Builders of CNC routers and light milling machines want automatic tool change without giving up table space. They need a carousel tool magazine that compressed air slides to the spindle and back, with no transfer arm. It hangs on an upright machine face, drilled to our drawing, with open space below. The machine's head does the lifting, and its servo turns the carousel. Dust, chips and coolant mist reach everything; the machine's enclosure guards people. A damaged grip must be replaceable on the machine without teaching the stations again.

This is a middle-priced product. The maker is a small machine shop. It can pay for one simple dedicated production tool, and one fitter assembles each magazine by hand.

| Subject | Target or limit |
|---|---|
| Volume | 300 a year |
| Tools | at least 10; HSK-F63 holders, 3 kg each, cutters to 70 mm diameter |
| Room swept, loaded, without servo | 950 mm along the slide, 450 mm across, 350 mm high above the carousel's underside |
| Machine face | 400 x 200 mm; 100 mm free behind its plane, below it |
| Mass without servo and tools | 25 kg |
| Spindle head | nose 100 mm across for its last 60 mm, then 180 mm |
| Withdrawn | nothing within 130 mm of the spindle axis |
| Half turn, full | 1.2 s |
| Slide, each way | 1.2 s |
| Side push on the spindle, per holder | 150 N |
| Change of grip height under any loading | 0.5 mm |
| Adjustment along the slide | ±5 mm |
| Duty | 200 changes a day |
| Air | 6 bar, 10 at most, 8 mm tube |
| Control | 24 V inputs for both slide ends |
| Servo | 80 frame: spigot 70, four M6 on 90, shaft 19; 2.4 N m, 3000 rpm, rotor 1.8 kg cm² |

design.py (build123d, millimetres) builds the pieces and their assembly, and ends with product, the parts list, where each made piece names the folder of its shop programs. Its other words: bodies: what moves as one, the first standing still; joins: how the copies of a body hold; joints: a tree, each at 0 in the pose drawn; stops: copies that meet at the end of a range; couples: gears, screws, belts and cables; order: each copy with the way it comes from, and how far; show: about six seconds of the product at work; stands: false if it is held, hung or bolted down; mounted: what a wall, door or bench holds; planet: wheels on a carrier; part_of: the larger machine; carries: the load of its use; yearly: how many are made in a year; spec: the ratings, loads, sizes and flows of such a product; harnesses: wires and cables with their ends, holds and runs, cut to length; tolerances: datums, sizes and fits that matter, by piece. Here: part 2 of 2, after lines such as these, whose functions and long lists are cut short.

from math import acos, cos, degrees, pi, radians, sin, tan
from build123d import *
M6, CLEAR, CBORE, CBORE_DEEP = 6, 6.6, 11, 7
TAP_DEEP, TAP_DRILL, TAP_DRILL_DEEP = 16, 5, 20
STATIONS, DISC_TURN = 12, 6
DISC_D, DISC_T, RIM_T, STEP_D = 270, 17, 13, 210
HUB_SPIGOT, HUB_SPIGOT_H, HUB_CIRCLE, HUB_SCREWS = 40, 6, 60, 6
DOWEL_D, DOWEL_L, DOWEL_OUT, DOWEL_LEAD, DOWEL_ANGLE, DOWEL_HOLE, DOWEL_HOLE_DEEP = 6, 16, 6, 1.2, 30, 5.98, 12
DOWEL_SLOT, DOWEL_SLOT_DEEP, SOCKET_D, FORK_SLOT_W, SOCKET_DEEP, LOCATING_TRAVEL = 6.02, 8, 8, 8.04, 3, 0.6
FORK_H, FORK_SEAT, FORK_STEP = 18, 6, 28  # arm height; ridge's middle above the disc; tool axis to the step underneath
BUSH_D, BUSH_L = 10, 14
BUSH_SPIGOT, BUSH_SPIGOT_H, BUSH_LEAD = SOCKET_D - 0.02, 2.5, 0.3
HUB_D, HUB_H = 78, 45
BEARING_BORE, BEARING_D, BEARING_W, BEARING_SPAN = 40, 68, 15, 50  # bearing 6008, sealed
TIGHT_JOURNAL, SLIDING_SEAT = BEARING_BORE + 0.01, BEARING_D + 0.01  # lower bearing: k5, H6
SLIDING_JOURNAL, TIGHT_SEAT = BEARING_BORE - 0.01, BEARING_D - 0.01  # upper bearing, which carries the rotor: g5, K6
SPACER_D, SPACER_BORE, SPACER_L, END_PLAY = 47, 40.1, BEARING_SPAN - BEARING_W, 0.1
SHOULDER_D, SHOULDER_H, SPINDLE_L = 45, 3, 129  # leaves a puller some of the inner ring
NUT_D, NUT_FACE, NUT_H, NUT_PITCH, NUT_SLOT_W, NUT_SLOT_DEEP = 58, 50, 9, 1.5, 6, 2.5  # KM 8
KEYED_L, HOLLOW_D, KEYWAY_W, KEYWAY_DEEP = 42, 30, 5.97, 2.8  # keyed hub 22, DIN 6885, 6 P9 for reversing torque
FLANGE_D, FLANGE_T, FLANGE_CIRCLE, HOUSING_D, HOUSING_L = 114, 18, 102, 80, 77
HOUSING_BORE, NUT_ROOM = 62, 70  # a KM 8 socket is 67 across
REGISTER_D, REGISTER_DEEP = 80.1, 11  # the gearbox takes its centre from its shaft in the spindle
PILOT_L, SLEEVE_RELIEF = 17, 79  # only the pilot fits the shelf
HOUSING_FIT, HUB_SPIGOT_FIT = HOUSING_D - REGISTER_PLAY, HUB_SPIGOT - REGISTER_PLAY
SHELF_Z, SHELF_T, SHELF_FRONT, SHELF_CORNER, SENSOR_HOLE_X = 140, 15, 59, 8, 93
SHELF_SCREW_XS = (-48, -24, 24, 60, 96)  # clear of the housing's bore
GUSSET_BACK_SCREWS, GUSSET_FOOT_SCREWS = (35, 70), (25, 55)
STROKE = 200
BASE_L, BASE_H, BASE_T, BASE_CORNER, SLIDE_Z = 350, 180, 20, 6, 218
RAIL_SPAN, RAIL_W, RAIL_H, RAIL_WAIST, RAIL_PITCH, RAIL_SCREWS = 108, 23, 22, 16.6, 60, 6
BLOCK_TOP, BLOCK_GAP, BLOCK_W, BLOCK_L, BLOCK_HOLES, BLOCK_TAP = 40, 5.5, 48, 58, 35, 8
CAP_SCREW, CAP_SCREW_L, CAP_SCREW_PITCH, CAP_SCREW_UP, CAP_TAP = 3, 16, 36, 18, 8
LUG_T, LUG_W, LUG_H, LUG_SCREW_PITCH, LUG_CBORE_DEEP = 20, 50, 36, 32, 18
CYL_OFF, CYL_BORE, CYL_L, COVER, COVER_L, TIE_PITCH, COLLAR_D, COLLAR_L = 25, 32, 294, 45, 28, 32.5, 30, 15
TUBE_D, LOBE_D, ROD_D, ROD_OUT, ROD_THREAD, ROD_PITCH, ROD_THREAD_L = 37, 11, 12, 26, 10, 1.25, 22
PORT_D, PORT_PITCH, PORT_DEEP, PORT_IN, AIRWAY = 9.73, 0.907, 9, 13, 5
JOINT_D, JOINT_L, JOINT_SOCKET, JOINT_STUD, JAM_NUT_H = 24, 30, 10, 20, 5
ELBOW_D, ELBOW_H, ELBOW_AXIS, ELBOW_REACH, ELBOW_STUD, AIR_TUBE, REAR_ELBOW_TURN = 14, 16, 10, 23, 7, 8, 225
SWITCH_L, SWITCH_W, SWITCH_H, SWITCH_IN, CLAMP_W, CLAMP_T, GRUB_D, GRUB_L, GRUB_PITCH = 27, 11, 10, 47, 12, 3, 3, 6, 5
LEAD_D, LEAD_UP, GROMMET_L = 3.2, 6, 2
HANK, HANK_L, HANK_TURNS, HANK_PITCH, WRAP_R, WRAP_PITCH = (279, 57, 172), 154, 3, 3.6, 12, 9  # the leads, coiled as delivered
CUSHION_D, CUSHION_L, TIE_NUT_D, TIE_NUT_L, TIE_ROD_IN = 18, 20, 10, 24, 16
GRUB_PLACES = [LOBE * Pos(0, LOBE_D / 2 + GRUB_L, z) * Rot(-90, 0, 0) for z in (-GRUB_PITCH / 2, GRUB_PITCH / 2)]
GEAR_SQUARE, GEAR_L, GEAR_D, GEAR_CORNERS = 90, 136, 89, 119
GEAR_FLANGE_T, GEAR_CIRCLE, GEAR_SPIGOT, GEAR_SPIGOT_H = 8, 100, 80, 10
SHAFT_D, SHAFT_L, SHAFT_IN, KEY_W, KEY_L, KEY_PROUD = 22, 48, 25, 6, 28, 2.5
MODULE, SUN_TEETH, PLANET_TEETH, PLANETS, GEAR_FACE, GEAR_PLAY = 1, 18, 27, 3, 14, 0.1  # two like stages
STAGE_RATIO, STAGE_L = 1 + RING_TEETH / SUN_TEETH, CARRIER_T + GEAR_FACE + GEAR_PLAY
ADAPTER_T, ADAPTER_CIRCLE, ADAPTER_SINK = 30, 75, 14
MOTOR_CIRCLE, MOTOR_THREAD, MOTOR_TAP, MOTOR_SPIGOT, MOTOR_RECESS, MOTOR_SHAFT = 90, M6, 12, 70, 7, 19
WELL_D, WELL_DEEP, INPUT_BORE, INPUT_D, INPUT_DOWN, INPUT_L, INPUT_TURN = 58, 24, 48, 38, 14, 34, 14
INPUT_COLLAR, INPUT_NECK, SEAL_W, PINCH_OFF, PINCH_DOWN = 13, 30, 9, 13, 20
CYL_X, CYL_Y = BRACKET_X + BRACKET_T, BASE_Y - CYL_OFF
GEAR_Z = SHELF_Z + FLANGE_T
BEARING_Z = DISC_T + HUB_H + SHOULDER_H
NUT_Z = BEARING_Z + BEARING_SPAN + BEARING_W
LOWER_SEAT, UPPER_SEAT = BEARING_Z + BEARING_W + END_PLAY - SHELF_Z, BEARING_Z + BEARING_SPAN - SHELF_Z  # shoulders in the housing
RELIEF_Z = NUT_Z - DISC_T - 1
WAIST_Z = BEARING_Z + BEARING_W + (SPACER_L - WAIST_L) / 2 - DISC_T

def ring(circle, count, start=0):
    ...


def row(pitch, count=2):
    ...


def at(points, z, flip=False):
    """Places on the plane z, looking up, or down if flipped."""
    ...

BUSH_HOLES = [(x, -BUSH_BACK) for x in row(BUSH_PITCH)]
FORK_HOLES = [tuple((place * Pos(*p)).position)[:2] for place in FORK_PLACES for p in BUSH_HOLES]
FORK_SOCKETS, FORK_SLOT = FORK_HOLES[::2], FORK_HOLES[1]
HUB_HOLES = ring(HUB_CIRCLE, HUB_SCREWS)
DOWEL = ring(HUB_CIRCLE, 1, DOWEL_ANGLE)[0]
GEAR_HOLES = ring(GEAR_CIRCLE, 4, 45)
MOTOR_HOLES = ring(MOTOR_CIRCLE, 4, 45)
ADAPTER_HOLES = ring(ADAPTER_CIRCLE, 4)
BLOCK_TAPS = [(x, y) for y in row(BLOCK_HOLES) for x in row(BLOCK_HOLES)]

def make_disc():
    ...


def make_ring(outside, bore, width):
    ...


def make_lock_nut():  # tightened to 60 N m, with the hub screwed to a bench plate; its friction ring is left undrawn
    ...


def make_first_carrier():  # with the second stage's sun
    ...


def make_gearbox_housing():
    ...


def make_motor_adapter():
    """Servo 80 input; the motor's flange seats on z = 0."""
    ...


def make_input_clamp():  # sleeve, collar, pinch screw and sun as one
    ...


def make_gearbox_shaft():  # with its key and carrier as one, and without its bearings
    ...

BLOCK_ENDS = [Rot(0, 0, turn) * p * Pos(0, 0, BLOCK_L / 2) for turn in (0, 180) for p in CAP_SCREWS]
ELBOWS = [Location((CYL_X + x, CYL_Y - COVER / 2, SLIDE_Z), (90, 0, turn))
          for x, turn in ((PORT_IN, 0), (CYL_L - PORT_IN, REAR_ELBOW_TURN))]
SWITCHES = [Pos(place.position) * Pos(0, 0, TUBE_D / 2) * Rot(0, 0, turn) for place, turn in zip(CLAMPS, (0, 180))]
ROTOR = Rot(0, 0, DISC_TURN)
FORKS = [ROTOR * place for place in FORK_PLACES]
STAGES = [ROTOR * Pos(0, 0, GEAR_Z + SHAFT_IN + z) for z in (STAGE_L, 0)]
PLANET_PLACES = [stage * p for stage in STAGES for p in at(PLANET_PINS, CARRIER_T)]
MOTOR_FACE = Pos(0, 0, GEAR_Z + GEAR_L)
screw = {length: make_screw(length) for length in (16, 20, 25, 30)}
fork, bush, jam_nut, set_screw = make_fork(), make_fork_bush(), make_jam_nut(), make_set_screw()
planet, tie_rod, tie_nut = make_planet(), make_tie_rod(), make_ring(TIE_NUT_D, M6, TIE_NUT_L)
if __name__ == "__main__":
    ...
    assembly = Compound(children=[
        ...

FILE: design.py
        Pos(0, 0, NUT_Z) * make_lock_nut(),  # Lock nut-1
        Pos(0, 0, GEAR_Z) * make_gearbox_housing(),  # Gearbox housing-1
        ROTOR * Pos(0, 0, GEAR_Z) * make_gearbox_shaft(),  # Gearbox shaft-1
        STAGES[0] * make_first_carrier(),  # First carrier-1
        *[place * planet for place in PLANET_PLACES],  # Planet
        MOTOR_FACE * make_motor_adapter(),  # Motor adapter-1
        MOTOR_FACE * Pos(0, 0, -ADAPTER_T - SEAL_W) * make_ring(INPUT_BORE, INPUT_NECK + 0.1, SEAL_W),  # Input bearing-1
        MOTOR_FACE * Pos(0, 0, -INPUT_DOWN) * Rot(0, 0, INPUT_TURN) * make_input_clamp(),  # Input clamp-1
        *[MOTOR_FACE * p * screw[25] for p in at(ADAPTER_HOLES, -ADAPTER_SINK)],  # Adapter screw
        *[p * screw[20] for p in at(GEAR_HOLES, GEAR_Z + GEAR_FLANGE_T)],  # Gearbox screw
        ROTOR * make_disc(),  # Disc-1
        *[ROTOR * p * screw[20] for p in at(HUB_HOLES, CBORE_DEEP, True)],  # Disc screw, thread lock
        *[place * fork for place in FORKS],  # Fork
        *[place * p * bush for place in FORKS for p in at(BUSH_HOLES, -FORK_SEAT)],  # Fork bush
        *[ROTOR * p * screw[16] for p in at(FORK_HOLES, CBORE_DEEP, True)],  # Fork screw, thread lock
    ])


def copies(name, count, first=1):
    return [f"{name}-{k}" for k in range(first, first + count)]


def thread(d, pitch, start, end, male=False):
    return {"male": male, "d": d, "pitch": pitch, "from": list(start), "to": list(end)}


def taps(points, z0, z1, d=M6, pitch=1):
    return [thread(d, pitch, (x, y, z0), (x, y, z1)) for x, y in points]


def port(z):
    return [thread(PORT_D, PORT_PITCH, (-COVER / 2, 0, z), (PORT_DEEP - COVER / 2, 0, z))]


def put(names, way, travel):
    return {"put": names, "from": way, "travel": travel}


def guide(k):
    return [f"Guide block-{k}", *copies("Block cap", 2, 2 * k - 1), *copies("Block wiper", 2, 2 * k - 1),
            *copies("Cap screw", 4, 4 * k - 3)]


def coiled(side, waist, radius):
    """The way of a lead over the barrel and round the hank, from the hank's middle; side is 1 for the front switch."""
    end = HANK_L / 2 - 16
    half = [(0, -waist), (20, -waist), *[(end + x, y) for x, y in ring(2 * radius, 8, -90)[:5]], (20, waist)]
    turn = half + [(-x, -y) for x, y in half]
    way = [(-76, 29, 72), (-62, 14, 71), (-54, 4, 56), (-47, 3, 28), (-30, -3, 6)] if side > 0 else \
          [(-65, -28, 72), (-54, -13, 71), (-46, -3, 54), (-36, -2, 24), (-20, -2, 5)]
    for k in range(HANK_TURNS * len(turn) - 1):
        (x, y), turns = turn[k % len(turn)], k / len(turn)
        way.append((x, y + 0.06 * abs(x) * (1.5 - turns) * side, -HANK_PITCH * turns))
    return [(side * x, side * y, z) for x, y, z in way]


def switch_lead(k, side, length, way):
    mouth = (SWITCHES[k - 1] * Pos(SWITCH_L / 2 + GROMMET_L, 0, LEAD_UP)).position
    *way, tip = [Vector(HANK) + p for p in way]
    return {"name": f"Switch lead {k}",
            "ends": {"switch": {"on": f"Reed switch-{k}", "by": "lead", "at": mouth, "out": [side, 0, 0]},
                     "control": {"by": "open", "body": "carriage", "at": tip, "out": (way[-1] - tip).normalized()}},
            "runs": [{"via": ["switch", length, *way, "control"], "dressed": True}],
            "cables": [{"kind": "2x0.14 grey PVC cable", "d": LEAD_D, "from": "switch", "to": "control",
                        "cores": [["+24V", "1", "1", "brown", 0.01], [f"IN{k}", "2", "2", "blue", 0.01]]}]}


# The front lead's tail is wound round the hank and ties it
WRAPS = [(WRAP_PITCH * (k / 8 - 1.6) - 32 * 0.6 ** k, y, z - 1.5 * HANK_PITCH)
         for k, (y, z) in enumerate(3 * ring(2 * WRAP_R, 8, -90)[::-1])]
ABOVE, BELOW, FRONT, BEHIND, LEFT, RIGHT = [0, 0, 1], [0, 0, -1], [0, -1, 0], [0, 1, 0], [-1, 0, 0], [1, 0, 0]
TOOL_WEIGHT, SNAP_FORCE = 30, 150  # newtons at most; a clean holder snaps in and out with about 85
ALUMINIUM = {"material": "aluminium 6061-T6", "finish": "anodised aluminium"}
GUIDE = "profile rail and carriage 25, standard, 350 long, 26.5 kN"
AIR_CYLINDER = "ISO air cylinder 32 x 200, lobed barrel, air cushions rated 2 J or more, magnetic piston, 483 N at 6 bar"
FLOW_CONTROL = "elbow flow control G1/8, push-in 8 mm tube, meter-out, 10 bar"
REED_SWITCH = "cylinder reed switch 24 V 100 mA, two-wire, with lead and barrel clamp"
BEARING = "deep groove ball bearing 6008 sealed, 40 x 68 x 15, 17.8 kN"
GEARBOX = "planetary servo gearbox 90, ratio 25, 130 N m, 136 long, for servo 80"
SCREW_LENGTHS = {"Rail screw": 25, "Lug screw, thread lock": 30, "Cylinder screw, thread lock": 20, "Bracket screw, thread lock": 20, "Block screw": 20,
                 "Carriage screw": 25, "Gusset screw": 20, "Housing screw": 30, "Adapter screw": 25,
                 "Gearbox screw": 20, "Disc screw, thread lock": 20, "Fork screw, thread lock": 16}
CARRIAGE_SCREWS = copies("Carriage screw", len(SHELF_SCREW_XS + GUSSET_BACK_SCREWS))
CYLINDER_BODY = ["Front cover-1", "Cylinder barrel-1", "Rear cover-1", *copies("Tie rod", 4), *copies("Tie nut", 8)]
GEARBOX_BODY = ["Gearbox housing-1", "Motor adapter-1", "Input bearing-1"]
PLANET_NAMES = copies("Planet", 2 * PLANETS)
GEAR_TRAIN = [("servo", "Input clamp-1", "first stage", PLANET_NAMES[:PLANETS]),  # sun's joint, sun, carrier's joint, planets
              ("first stage", "First carrier-1", "index", PLANET_NAMES[PLANETS:])]

product = {
    "name": "Twelve-station sliding carousel tool magazine",
    "yearly": 300,
    "part_of": "CNC router",
    "stands": False,
    "mounted": ["Base plate-1"],
    "pieces": {
        "Base plate": {"folder": "base_plate", **ALUMINIUM},
        "Carriage plate": {"folder": "carriage_plate", **ALUMINIUM},
        "Shelf": {"folder": "shelf", **ALUMINIUM},
        "Gusset": {"folder": "gusset", **ALUMINIUM},
        "Cylinder bracket": {"folder": "cylinder_bracket", **ALUMINIUM},
        "Disc": {"folder": "disc", **ALUMINIUM},
        "Rod lug": {"folder": "rod_lug", "material": "steel C45", "finish": "blackened steel",
                    "threads": [thread(ROD_THREAD, ROD_PITCH, (LUG_T / 2, 0, CYL_OFF), (-LUG_T / 2, 0, CYL_OFF))]},
        "Bearing housing": {"folder": "bearing_housing", "material": "steel C45", "finish": "blackened steel"},
        "Spindle": {"folder": "spindle", "material": "steel C45", "finish": "steel"},
        "Bearing spacer": {"folder": "bearing_spacer", "material": "steel C45", "finish": "blackened steel"},
        "Fork": {"folder": "fork", "material": "acetal (POM)", "finish": "black plastic"},
        "Fork bush": {"folder": "fork_bush", "material": "brass C360", "finish": "brass",
                      "threads": taps([(0, 0)], BUSH_L, -BUSH_SPIGOT_H)},
        "Rail": {"bought": GUIDE, "material": "bearing steel", "finish": "ground steel", "grams": 1120},
        "Guide block": {"bought": GUIDE, "material": "bearing steel", "finish": "steel", "grams": 480,
                        "threads": taps(BLOCK_TAPS, BLOCK_TOP, BLOCK_TOP - BLOCK_TAP)
                        + [thread(CAP_SCREW, 0.5, p.position, (p * Pos(0, 0, -CAP_TAP)).position) for p in BLOCK_ENDS]},
        "Block cap": {"bought": GUIDE, "material": "acetal (POM)", "finish": "#10c878 plastic", "grams": 12},
        "Block wiper": {"bought": GUIDE, "material": "steel and NBR", "finish": "black plastic", "grams": 3},
        "Cap screw": {"bought": GUIDE, "material": "steel", "finish": "blackened steel", "grams": 1,
                      "threads": [thread(CAP_SCREW, 0.5, (0, 0, 0), (0, 0, -CAP_SCREW_L), True)]},
        "Rail plug": {"bought": "rail hole plug 11 for M6", "material": "acetal (POM)", "finish": "#1e7850 plastic", "grams": 0.3},
        "Front cover": {"bought": AIR_CYLINDER, "material": "aluminium", "finish": "#2c343c paint", "grams": 140,
                        "threads": port(PORT_IN)},
        "Rear cover": {"bought": AIR_CYLINDER, "material": "aluminium", "finish": "#2c343c paint", "grams": 130,
                       "threads": port(COVER_L - PORT_IN)},
        "Cylinder barrel": {"bought": AIR_CYLINDER, "material": "aluminium", "finish": "anodised aluminium", "grams": 350},
        "Tie rod": {"bought": AIR_CYLINDER, "material": "steel", "finish": "zinc steel", "grams": 45,
                    "threads": [thread(M6, 1, (0, 0, 0), (0, 0, CYL_L - 2 * TIE_ROD_IN), True)]},
        "Tie nut": {"bought": AIR_CYLINDER, "material": "steel", "finish": "zinc steel", "grams": 9,
                    "threads": taps([(0, 0)], 0, TIE_NUT_L)},
        "Piston rod": {"bought": AIR_CYLINDER, "material": "chromed steel C45", "finish": "chrome", "grams": 290,
                       "threads": [thread(ROD_THREAD, ROD_PITCH, (0, 0, -ROD_OUT), (0, 0, -ROD_OUT - ROD_THREAD_L), True)]},
        "Floating joint": {"bought": "floating joint M10 x 1.25, 2.5 kN", "material": "steel", "finish": "zinc steel", "grams": 70,
                           "threads": [thread(ROD_THREAD, ROD_PITCH, (0, 0, 0), (0, 0, -JOINT_SOCKET - 3)),
                                       thread(ROD_THREAD, ROD_PITCH, (0, 0, -JOINT_L), (0, 0, -JOINT_L - JOINT_STUD), True)]},
        "Flow control stem": {"bought": FLOW_CONTROL, "material": "brass", "finish": "nickel", "grams": 14,
                              "threads": [thread(PORT_D, PORT_PITCH, (0, 0, 0), (0, 0, -ELBOW_STUD), True)]},
        "Flow control body": {"bought": FLOW_CONTROL, "material": "pbt", "finish": "black plastic", "grams": 5},
        "Flow control collar": {"bought": FLOW_CONTROL, "material": "pom", "finish": "blue plastic", "grams": 0.4},
        "Reed switch": {"bought": REED_SWITCH, "material": "pbt", "finish": "#dcd8cc plastic", "grams": 8},
        "Switch clamp": {"bought": REED_SWITCH, "material": "aluminium", "finish": "anodised aluminium", "grams": 6,
                         "threads": [thread(GRUB_D, 0.5, (p * Pos(0, 0, CLAMP_T + 0.5 - GRUB_L)).position, (p * Pos(0, 0, -GRUB_L)).position)
                                     for p in GRUB_PLACES]},
        "Gearbox housing": {"bought": GEARBOX, "material": "steel and aluminium", "finish": "#d2aa78 paint", "grams": 2400,
                            "threads": taps(ADAPTER_HOLES, GEAR_L - ADAPTER_T, GEAR_L - ADAPTER_T - TAP_DEEP)},
        "Motor adapter": {"bought": GEARBOX, "material": "aluminium", "finish": "aluminium", "grams": 400,
                          "threads": taps(MOTOR_HOLES, 0, -MOTOR_TAP, MOTOR_THREAD)},
        "Input bearing": {"bought": GEARBOX, "material": "bearing steel", "finish": "blackened steel", "grams": 50},
        "Input clamp": {"bought": GEARBOX, "material": "steel", "finish": "nickel", "grams": 180},
        "Gearbox shaft": {"bought": GEARBOX, "material": "alloy steel 42CrMo4", "finish": "steel", "grams": 450},
        "First carrier": {"bought": GEARBOX, "material": "case-hardening steel 20MnCr5", "finish": "steel", "grams": 300},
        "Planet": {"bought": GEARBOX, "material": "case-hardening steel 20MnCr5", "finish": "steel", "grams": 54},
        "Bearing inner ring": {"bought": BEARING, "material": "bearing steel 100Cr6", "finish": "ground steel", "grams": 91},
        "Bearing outer ring": {"bought": BEARING, "material": "bearing steel 100Cr6", "finish": "ground steel", "grams": 99},
        "Lock nut": {"bought": "self-locking bearing nut KM 8, M40 x 1.5, 58 x 9, four slots", "material": "steel",
                     "finish": "blackened steel", "grams": 85, "threads": taps([(0, 0)], 0, NUT_H, BEARING_BORE, NUT_PITCH)},
        "Disc dowel": {"bought": "hardened dowel pin 6 m6 x 16, steel, ISO 8734", "material": "hardened steel, 60 HRC",
                       "finish": "ground steel", "grams": 3.55},
        "Jam nut": {"bought": "ISO4035 M10x1.25"},
        "Set screw": {"bought": "ISO4026 M3x6"},
        **{name: {"bought": f"ISO4762 M6x{length}", "finish": "blackened steel"} for name, length in SCREW_LENGTHS.items()},
    },
    "bodies": {
        "frame": ["Base plate-1"],
        "carriage": ["Carriage plate-1", "Shelf-1", "Gusset-1", "Cylinder bracket-1", "Bearing housing-1", *guide(1), *guide(2),
                     *CYLINDER_BODY, *GEARBOX_BODY, *copies("Bearing outer ring", 2), *copies("Flow control stem", 2),
                     *copies("Flow control body", 2), *copies("Flow control collar", 2), *copies("Reed switch", 2),
                     *copies("Switch clamp", 2), *copies("Set screw", 4), *copies("Cylinder screw, thread lock", 4), *copies("Bracket screw, thread lock", 2),
                     *copies("Block screw", 8), *CARRIAGE_SCREWS, *copies("Gusset screw", 2),
                     *copies("Housing screw", 4), *copies("Adapter screw", 4), *copies("Gearbox screw", 4)],
        "rotor": ["Spindle-1", "Disc-1", "Disc dowel-1", "Bearing spacer-1", "Lock nut-1", "Gearbox shaft-1", *copies("Bearing inner ring", 2),
                  *copies("Disc screw, thread lock", HUB_SCREWS), *copies("Fork", STATIONS), *copies("Fork bush", 2 * STATIONS),
                  *copies("Fork screw, thread lock", 2 * STATIONS)],
        "input": ["Input clamp-1"],
        "first carrier": ["First carrier-1"],
        **{name: [name] for name in PLANET_NAMES},
    },
    "joins": [*[[f"Fork bush-{k + 1}", f"Fork-{k // 2 + 1}", "overmould"] for k in range(2 * STATIONS)],
              # The plugs are sold 0.15 over size and drawn as pressed in
              *[[f"Rail plug-{k + 1}", f"Rail-{k // RAIL_SCREWS + 1}", "press"] for k in range(2 * RAIL_SCREWS)],
              ["Bearing inner ring-1", "Spindle-1", "press"], ["Bearing outer ring-2", "Bearing housing-1", "press"],
              ["Disc dowel-1", "Spindle-1", "press"],
              # The release collars come snapped in, and slide to free the tube
              *[[f"Flow control collar-{k}", f"Flow control body-{k}", "press"] for k in (1, 2)],
              *[[f"Switch clamp-{k}", f"Reed switch-{k}", "clamp"] for k in (1, 2)],
              *[[name, "Cylinder barrel-1", "clamp"] for name in copies("Switch clamp", 2)]],
    "joints": [
        # The flow controls are set to 250 mm/s at most
        {"name": "slide", "type": "slide", "on": "frame", "moves": "carriage", "at": [CYL_X, CYL_Y, SLIDE_Z], "axis": RIGHT,
         "range": [0, STROKE]},
        # The machine's servo, which is not supplied, turns this joint at 1125 rpm at most and holds each station
        {"name": "servo", "type": "hinge", "on": "carriage", "moves": "input", "at": [0, 0, GEAR_Z + GEAR_L - ADAPTER_T], "axis": ABOVE},
        # 45 rpm at most, reached in 0.2 s: a full disc takes 26 N m, and the heaviest tool pulls outward with 11 N
        {"name": "index", "type": "hinge", "on": "carriage", "moves": "rotor", "at": [0, 0, BEARING_Z], "axis": ABOVE},
        {"name": "first stage", "type": "hinge", "on": "carriage", "moves": "first carrier", "at": STAGES[0].position, "axis": ABOVE},
        *[{"name": name, "type": "hinge", "on": body, "moves": name, "at": place.position, "axis": ABOVE}
          for name, body, place in zip(PLANET_NAMES, ["first carrier"] * PLANETS + ["rotor"] * PLANETS, PLANET_PLACES)],
    ],
    "couples": [*[{"follows": out, "drive": drive, "ratio": 1 / STAGE_RATIO, "between": [planets[0], sun], "planet": True}
                  for drive, sun, out, planets in GEAR_TRAIN],
                *[{"follows": name, "drive": drive, "ratio": (1 / STAGE_RATIO - 1) * SUN_TEETH / PLANET_TEETH, "between": [name, sun]}
                  for drive, sun, _, planets in GEAR_TRAIN for name in planets]],
    # Air cushions brake the piston before it meets a cover; they, the seals and the magnet are left undrawn
    "stops": [{"joint": "slide", "at": 0, "between": ["Rear cover-1", "Piston rod-1"]},
              {"joint": "slide", "at": STROKE, "between": ["Front cover-1", "Piston rod-1"]}],
    "order": [
        {"put": ["Base plate-1"]},
        put(copies("Rail", 2), FRONT, 30),
        put(copies("Rail screw", 2 * RAIL_SCREWS), FRONT, 60),
        put(copies("Rail plug", 2 * RAIL_SCREWS), FRONT, 30),
        *[put(guide(k), LEFT, 130) for k in (1, 2)],
        {"group": "cylinder", "steps": [
            {"put": [*CYLINDER_BODY, "Piston rod-1"]},
            put(["Cylinder bracket-1"], LEFT, 70),
            put(copies("Cylinder screw, thread lock", 4), LEFT, 30),
            put(["Jam nut-1"], LEFT, 30),
            put(["Floating joint-1"], LEFT, 20),
            put(["Jam nut-2"], LEFT, 30),
            put(["Rod lug-1"], LEFT, 30)]},
        put(["@cylinder"], FRONT, 80),
        put(copies("Lug screw, thread lock", 2), FRONT, 60),
        {"group": "carriage", "steps": [
            {"put": ["Shelf-1"]},
            put(["Gusset-1"], ABOVE, 20),
            put(copies("Gusset screw", 2), BELOW, 30),
            put(["Carriage plate-1"], BEHIND, 20),
            put(CARRIAGE_SCREWS, BEHIND, 40)]},
        put(["@carriage"], FRONT, 60),
        put(copies("Block screw", 8), FRONT, 35),
        put(copies("Bracket screw, thread lock", 2), RIGHT, 35),
        {"group": "housing", "steps": [
            {"put": ["Bearing housing-1"]},
            put(["Bearing inner ring-2", "Bearing outer ring-2"], ABOVE, 60)]},
        {"group": "spindle", "steps": [
            {"put": ["Spindle-1"]},
            put(["Bearing inner ring-1", "Bearing outer ring-1"], ABOVE, 100),
            put(["Disc dowel-1"], BELOW, 20),
            put(["Bearing spacer-1"], ABOVE, 80),
            put(["@housing"], ABOVE, 100),
            put(["Lock nut-1"], ABOVE, 40)]},
        put(["@spindle"], ABOVE, 150),
        put(copies("Housing screw", 4), ABOVE, 40),
        put([*GEARBOX_BODY, "Gearbox shaft-1", "Input clamp-1", "First carrier-1", *PLANET_NAMES], ABOVE, 70),
        put(copies("Adapter screw", 4), ABOVE, 50),  # they come fitted to the gearbox
        *[{"put": [name], "path": [[0, 0, 25], [4 * x, 0, 0] if x < 0 else [15, 0, 0], [0, 0, 150]]}
          for name, (x, _) in zip(copies("Gearbox screw", 4), GEAR_HOLES)],
        *[{"group": f"moulding {k + 1}", "steps": [{"put": copies("Fork bush", 2, 2 * k + 1)}, put([f"Fork-{k + 1}"], ABOVE, 20)]}
          for k in range(STATIONS)],
        {"group": "forks", "steps": [
            {"put": ["Disc-1"]},
            put([f"@moulding {k + 1}" for k in range(STATIONS)], ABOVE, 20),
            put(copies("Fork screw, thread lock", 2 * STATIONS), BELOW, 30)]},
        put(["@forks"], BELOW, 30),
        put(copies("Disc screw, thread lock", HUB_SCREWS), BELOW, 30),
        *[put([f"Flow control {part}-{k}" for part in ("stem", "body", "collar")], FRONT, 20) for k in (1, 2)],
        *[put([f"Reed switch-{k}", f"Switch clamp-{k}"], [0, -1, 1], 20) for k in (1, 2)],
        put(copies("Set screw", 4), [0, -1, -1], 10),
    ],
    # Coiled as delivered; on the machine, leads and air tubes follow the barrel in a cable carrier
    "harnesses": [switch_lead(1, 1, 1384, coiled(1, 5.4, 16) + WRAPS + [(24, -16, -20), (46, -26, -22)]),
                  switch_lead(2, -1, 1149, coiled(-1, 1.8, 12.4) + [(0, 0, -13), (-30, 0, -14), (-56, 2, -14)])],
    "carries": [{"on": copies("Fork", STATIONS), "newtons": STATIONS * TOOL_WEIGHT}],
    "tolerances": {
        "Spindle": {"general": "ISO 2768-mK", "datums": [[TIGHT_JOURNAL / 2, 0, WAIST_Z - BEARING_W / 2], [SHOULDER_D / 2 - 1, 0, HUB_H + SHOULDER_H]],
                    "features": [{"at": [TIGHT_JOURNAL / 2, 0, WAIST_Z - BEARING_W / 2], "size": [-0.008, 0.003], "ra": 0.8},
                                 {"at": [SLIDING_JOURNAL / 2, 0, RELIEF_Z - BEARING_W / 2], "size": [-0.01, 0.001], "position": 0.01, "ra": 0.8},
                                 {"at": [-SHAFT_D / 2, 0, RELIEF_Z], "size": "H7", "position": 0.01},
                                 {"at": [HUB_SPIGOT_FIT / 2, 0, -HUB_SPIGOT_H / 2], "size": "js8"},
                                 {"at": [*DOWEL, DOWEL_HOLE_DEEP / 2], "size": "H7"},
                                 *[{"at": [SHAFT_D / 2 + KEYWAY_DEEP / 2, y, RELIEF_Z], "place": 0.015} for y in row(KEYWAY_W)]]},
        "Bearing housing": {"general": "ISO 2768-mK", "datums": [[HOUSING_BORE / 2 + 1, 0, UPPER_SEAT], [TIGHT_SEAT / 2, 0, UPPER_SEAT + BEARING_W / 2]],
                            "features": [{"at": [TIGHT_SEAT / 2, 0, UPPER_SEAT + BEARING_W / 2], "size": [-0.005, 0.014], "ra": 0.8},
                                         {"at": [SLIDING_SEAT / 2, 0, LOWER_SEAT - BEARING_W / 2], "size": [-0.01, 0.009], "position": 0.01, "ra": 0.8},
                                         {"at": [HOUSING_BORE / 2 + 1, 0, LOWER_SEAT], "place": 0.05},
                                         {"at": [REGISTER_D / 2, 0, FLANGE_T - REGISTER_DEEP / 2], "size": "H8", "position": 0.02},
                                         {"at": [HOUSING_FIT / 2, 0, -PILOT_L / 2], "size": "js8"}]},
        "Bearing spacer": {"general": "ISO 2768-mK", "datums": [[SPACER_D / 2 - 1, 0, 0]],
                           "features": [{"at": [SPACER_D / 2 - 1, 0, SPACER_L], "place": 0.01},
                                        {"at": [SPACER_BORE / 2, 0, SPACER_L / 2], "size": "H10"}]},
        "Shelf": {"general": "ISO 2768-mK", "features": [{"at": [HOUSING_D / 2, 0, SHELF_T / 2], "size": "H7"}]},
        "Disc": {"general": "ISO 2768-mK", "datums": [[0, HUB_CIRCLE / 2, DISC_T], [HUB_SPIGOT / 2, 0, DISC_T / 2]],
                 "features": [{"at": [HUB_SPIGOT / 2, 0, DISC_T / 2], "size": "H7"},
                              *[{"at": [x, y, RIM_T - SOCKET_DEEP / 2], "size": "H8", "position": 0.05} for x, y in FORK_SOCKETS],
                              *[{"at": [FORK_SLOT[0], FORK_SLOT[1] + y, RIM_T - SOCKET_DEEP / 2], "place": 0.025} for y in row(FORK_SLOT_W)]]},
        "Fork bush": {"general": "ISO 2768-mK", "features": [{"at": [BUSH_SPIGOT / 2, 0, -BUSH_SPIGOT_H / 2], "size": "h8"}]},
    },
    "spec": {
        "size": [609, 380, 308], "grams": 22000, "volts": 24,
        "mates": [["Motor adapter-1", "servo 80 input"], ["Bearing housing-1", "planetary square 90 mount"],
                  ["Spindle-1", "keyed hub 22"], ["Base plate-1", "rail bed 25"], ["Carriage plate-1", "square block 25 table"],
                  ["Cylinder bracket-1", "ISO mounting 32"], *[[name, "push-in 8"] for name in copies("Flow control body", 2)]],
        "work": [{"drive": "slide", "by": "fluid", "out": "slide", "travel": STROKE, "newtons": SNAP_FORCE, "rated": 415},
                 {"drive": "servo", "by": "motor", "out": "index", "travel": 360 / STAGE_RATIO ** 2, "newtons": 45000, "rated": 2400}],
        "loads": [{"on": "Rod lug-1", "newtons": 804, "way": LEFT}, {"on": "Fork-4", "newtons": SNAP_FORCE, "way": RIGHT},
                  {"joint": "index", "newton_metres": 130}, {"in": "Cylinder barrel-1", "bar": 10}],
        "flows": [{"of": "air", "bar": 6, "in": (place * Pos(ELBOW_REACH, 0, ELBOW_AXIS)).position,
                   "out": (place * Pos(0, 0, (CUSHION_D - COVER) / 2)).position, "bore": 3} for place in ELBOWS],
    },
    "show": [{"move": {"slide": STROKE}, "seconds": 1.5},
             {"move": {"servo": 2 * STAGE_RATIO ** 2 * 360 / STATIONS}, "seconds": 3},
             {"move": {"slide": 0}, "seconds": 1.5}],
}
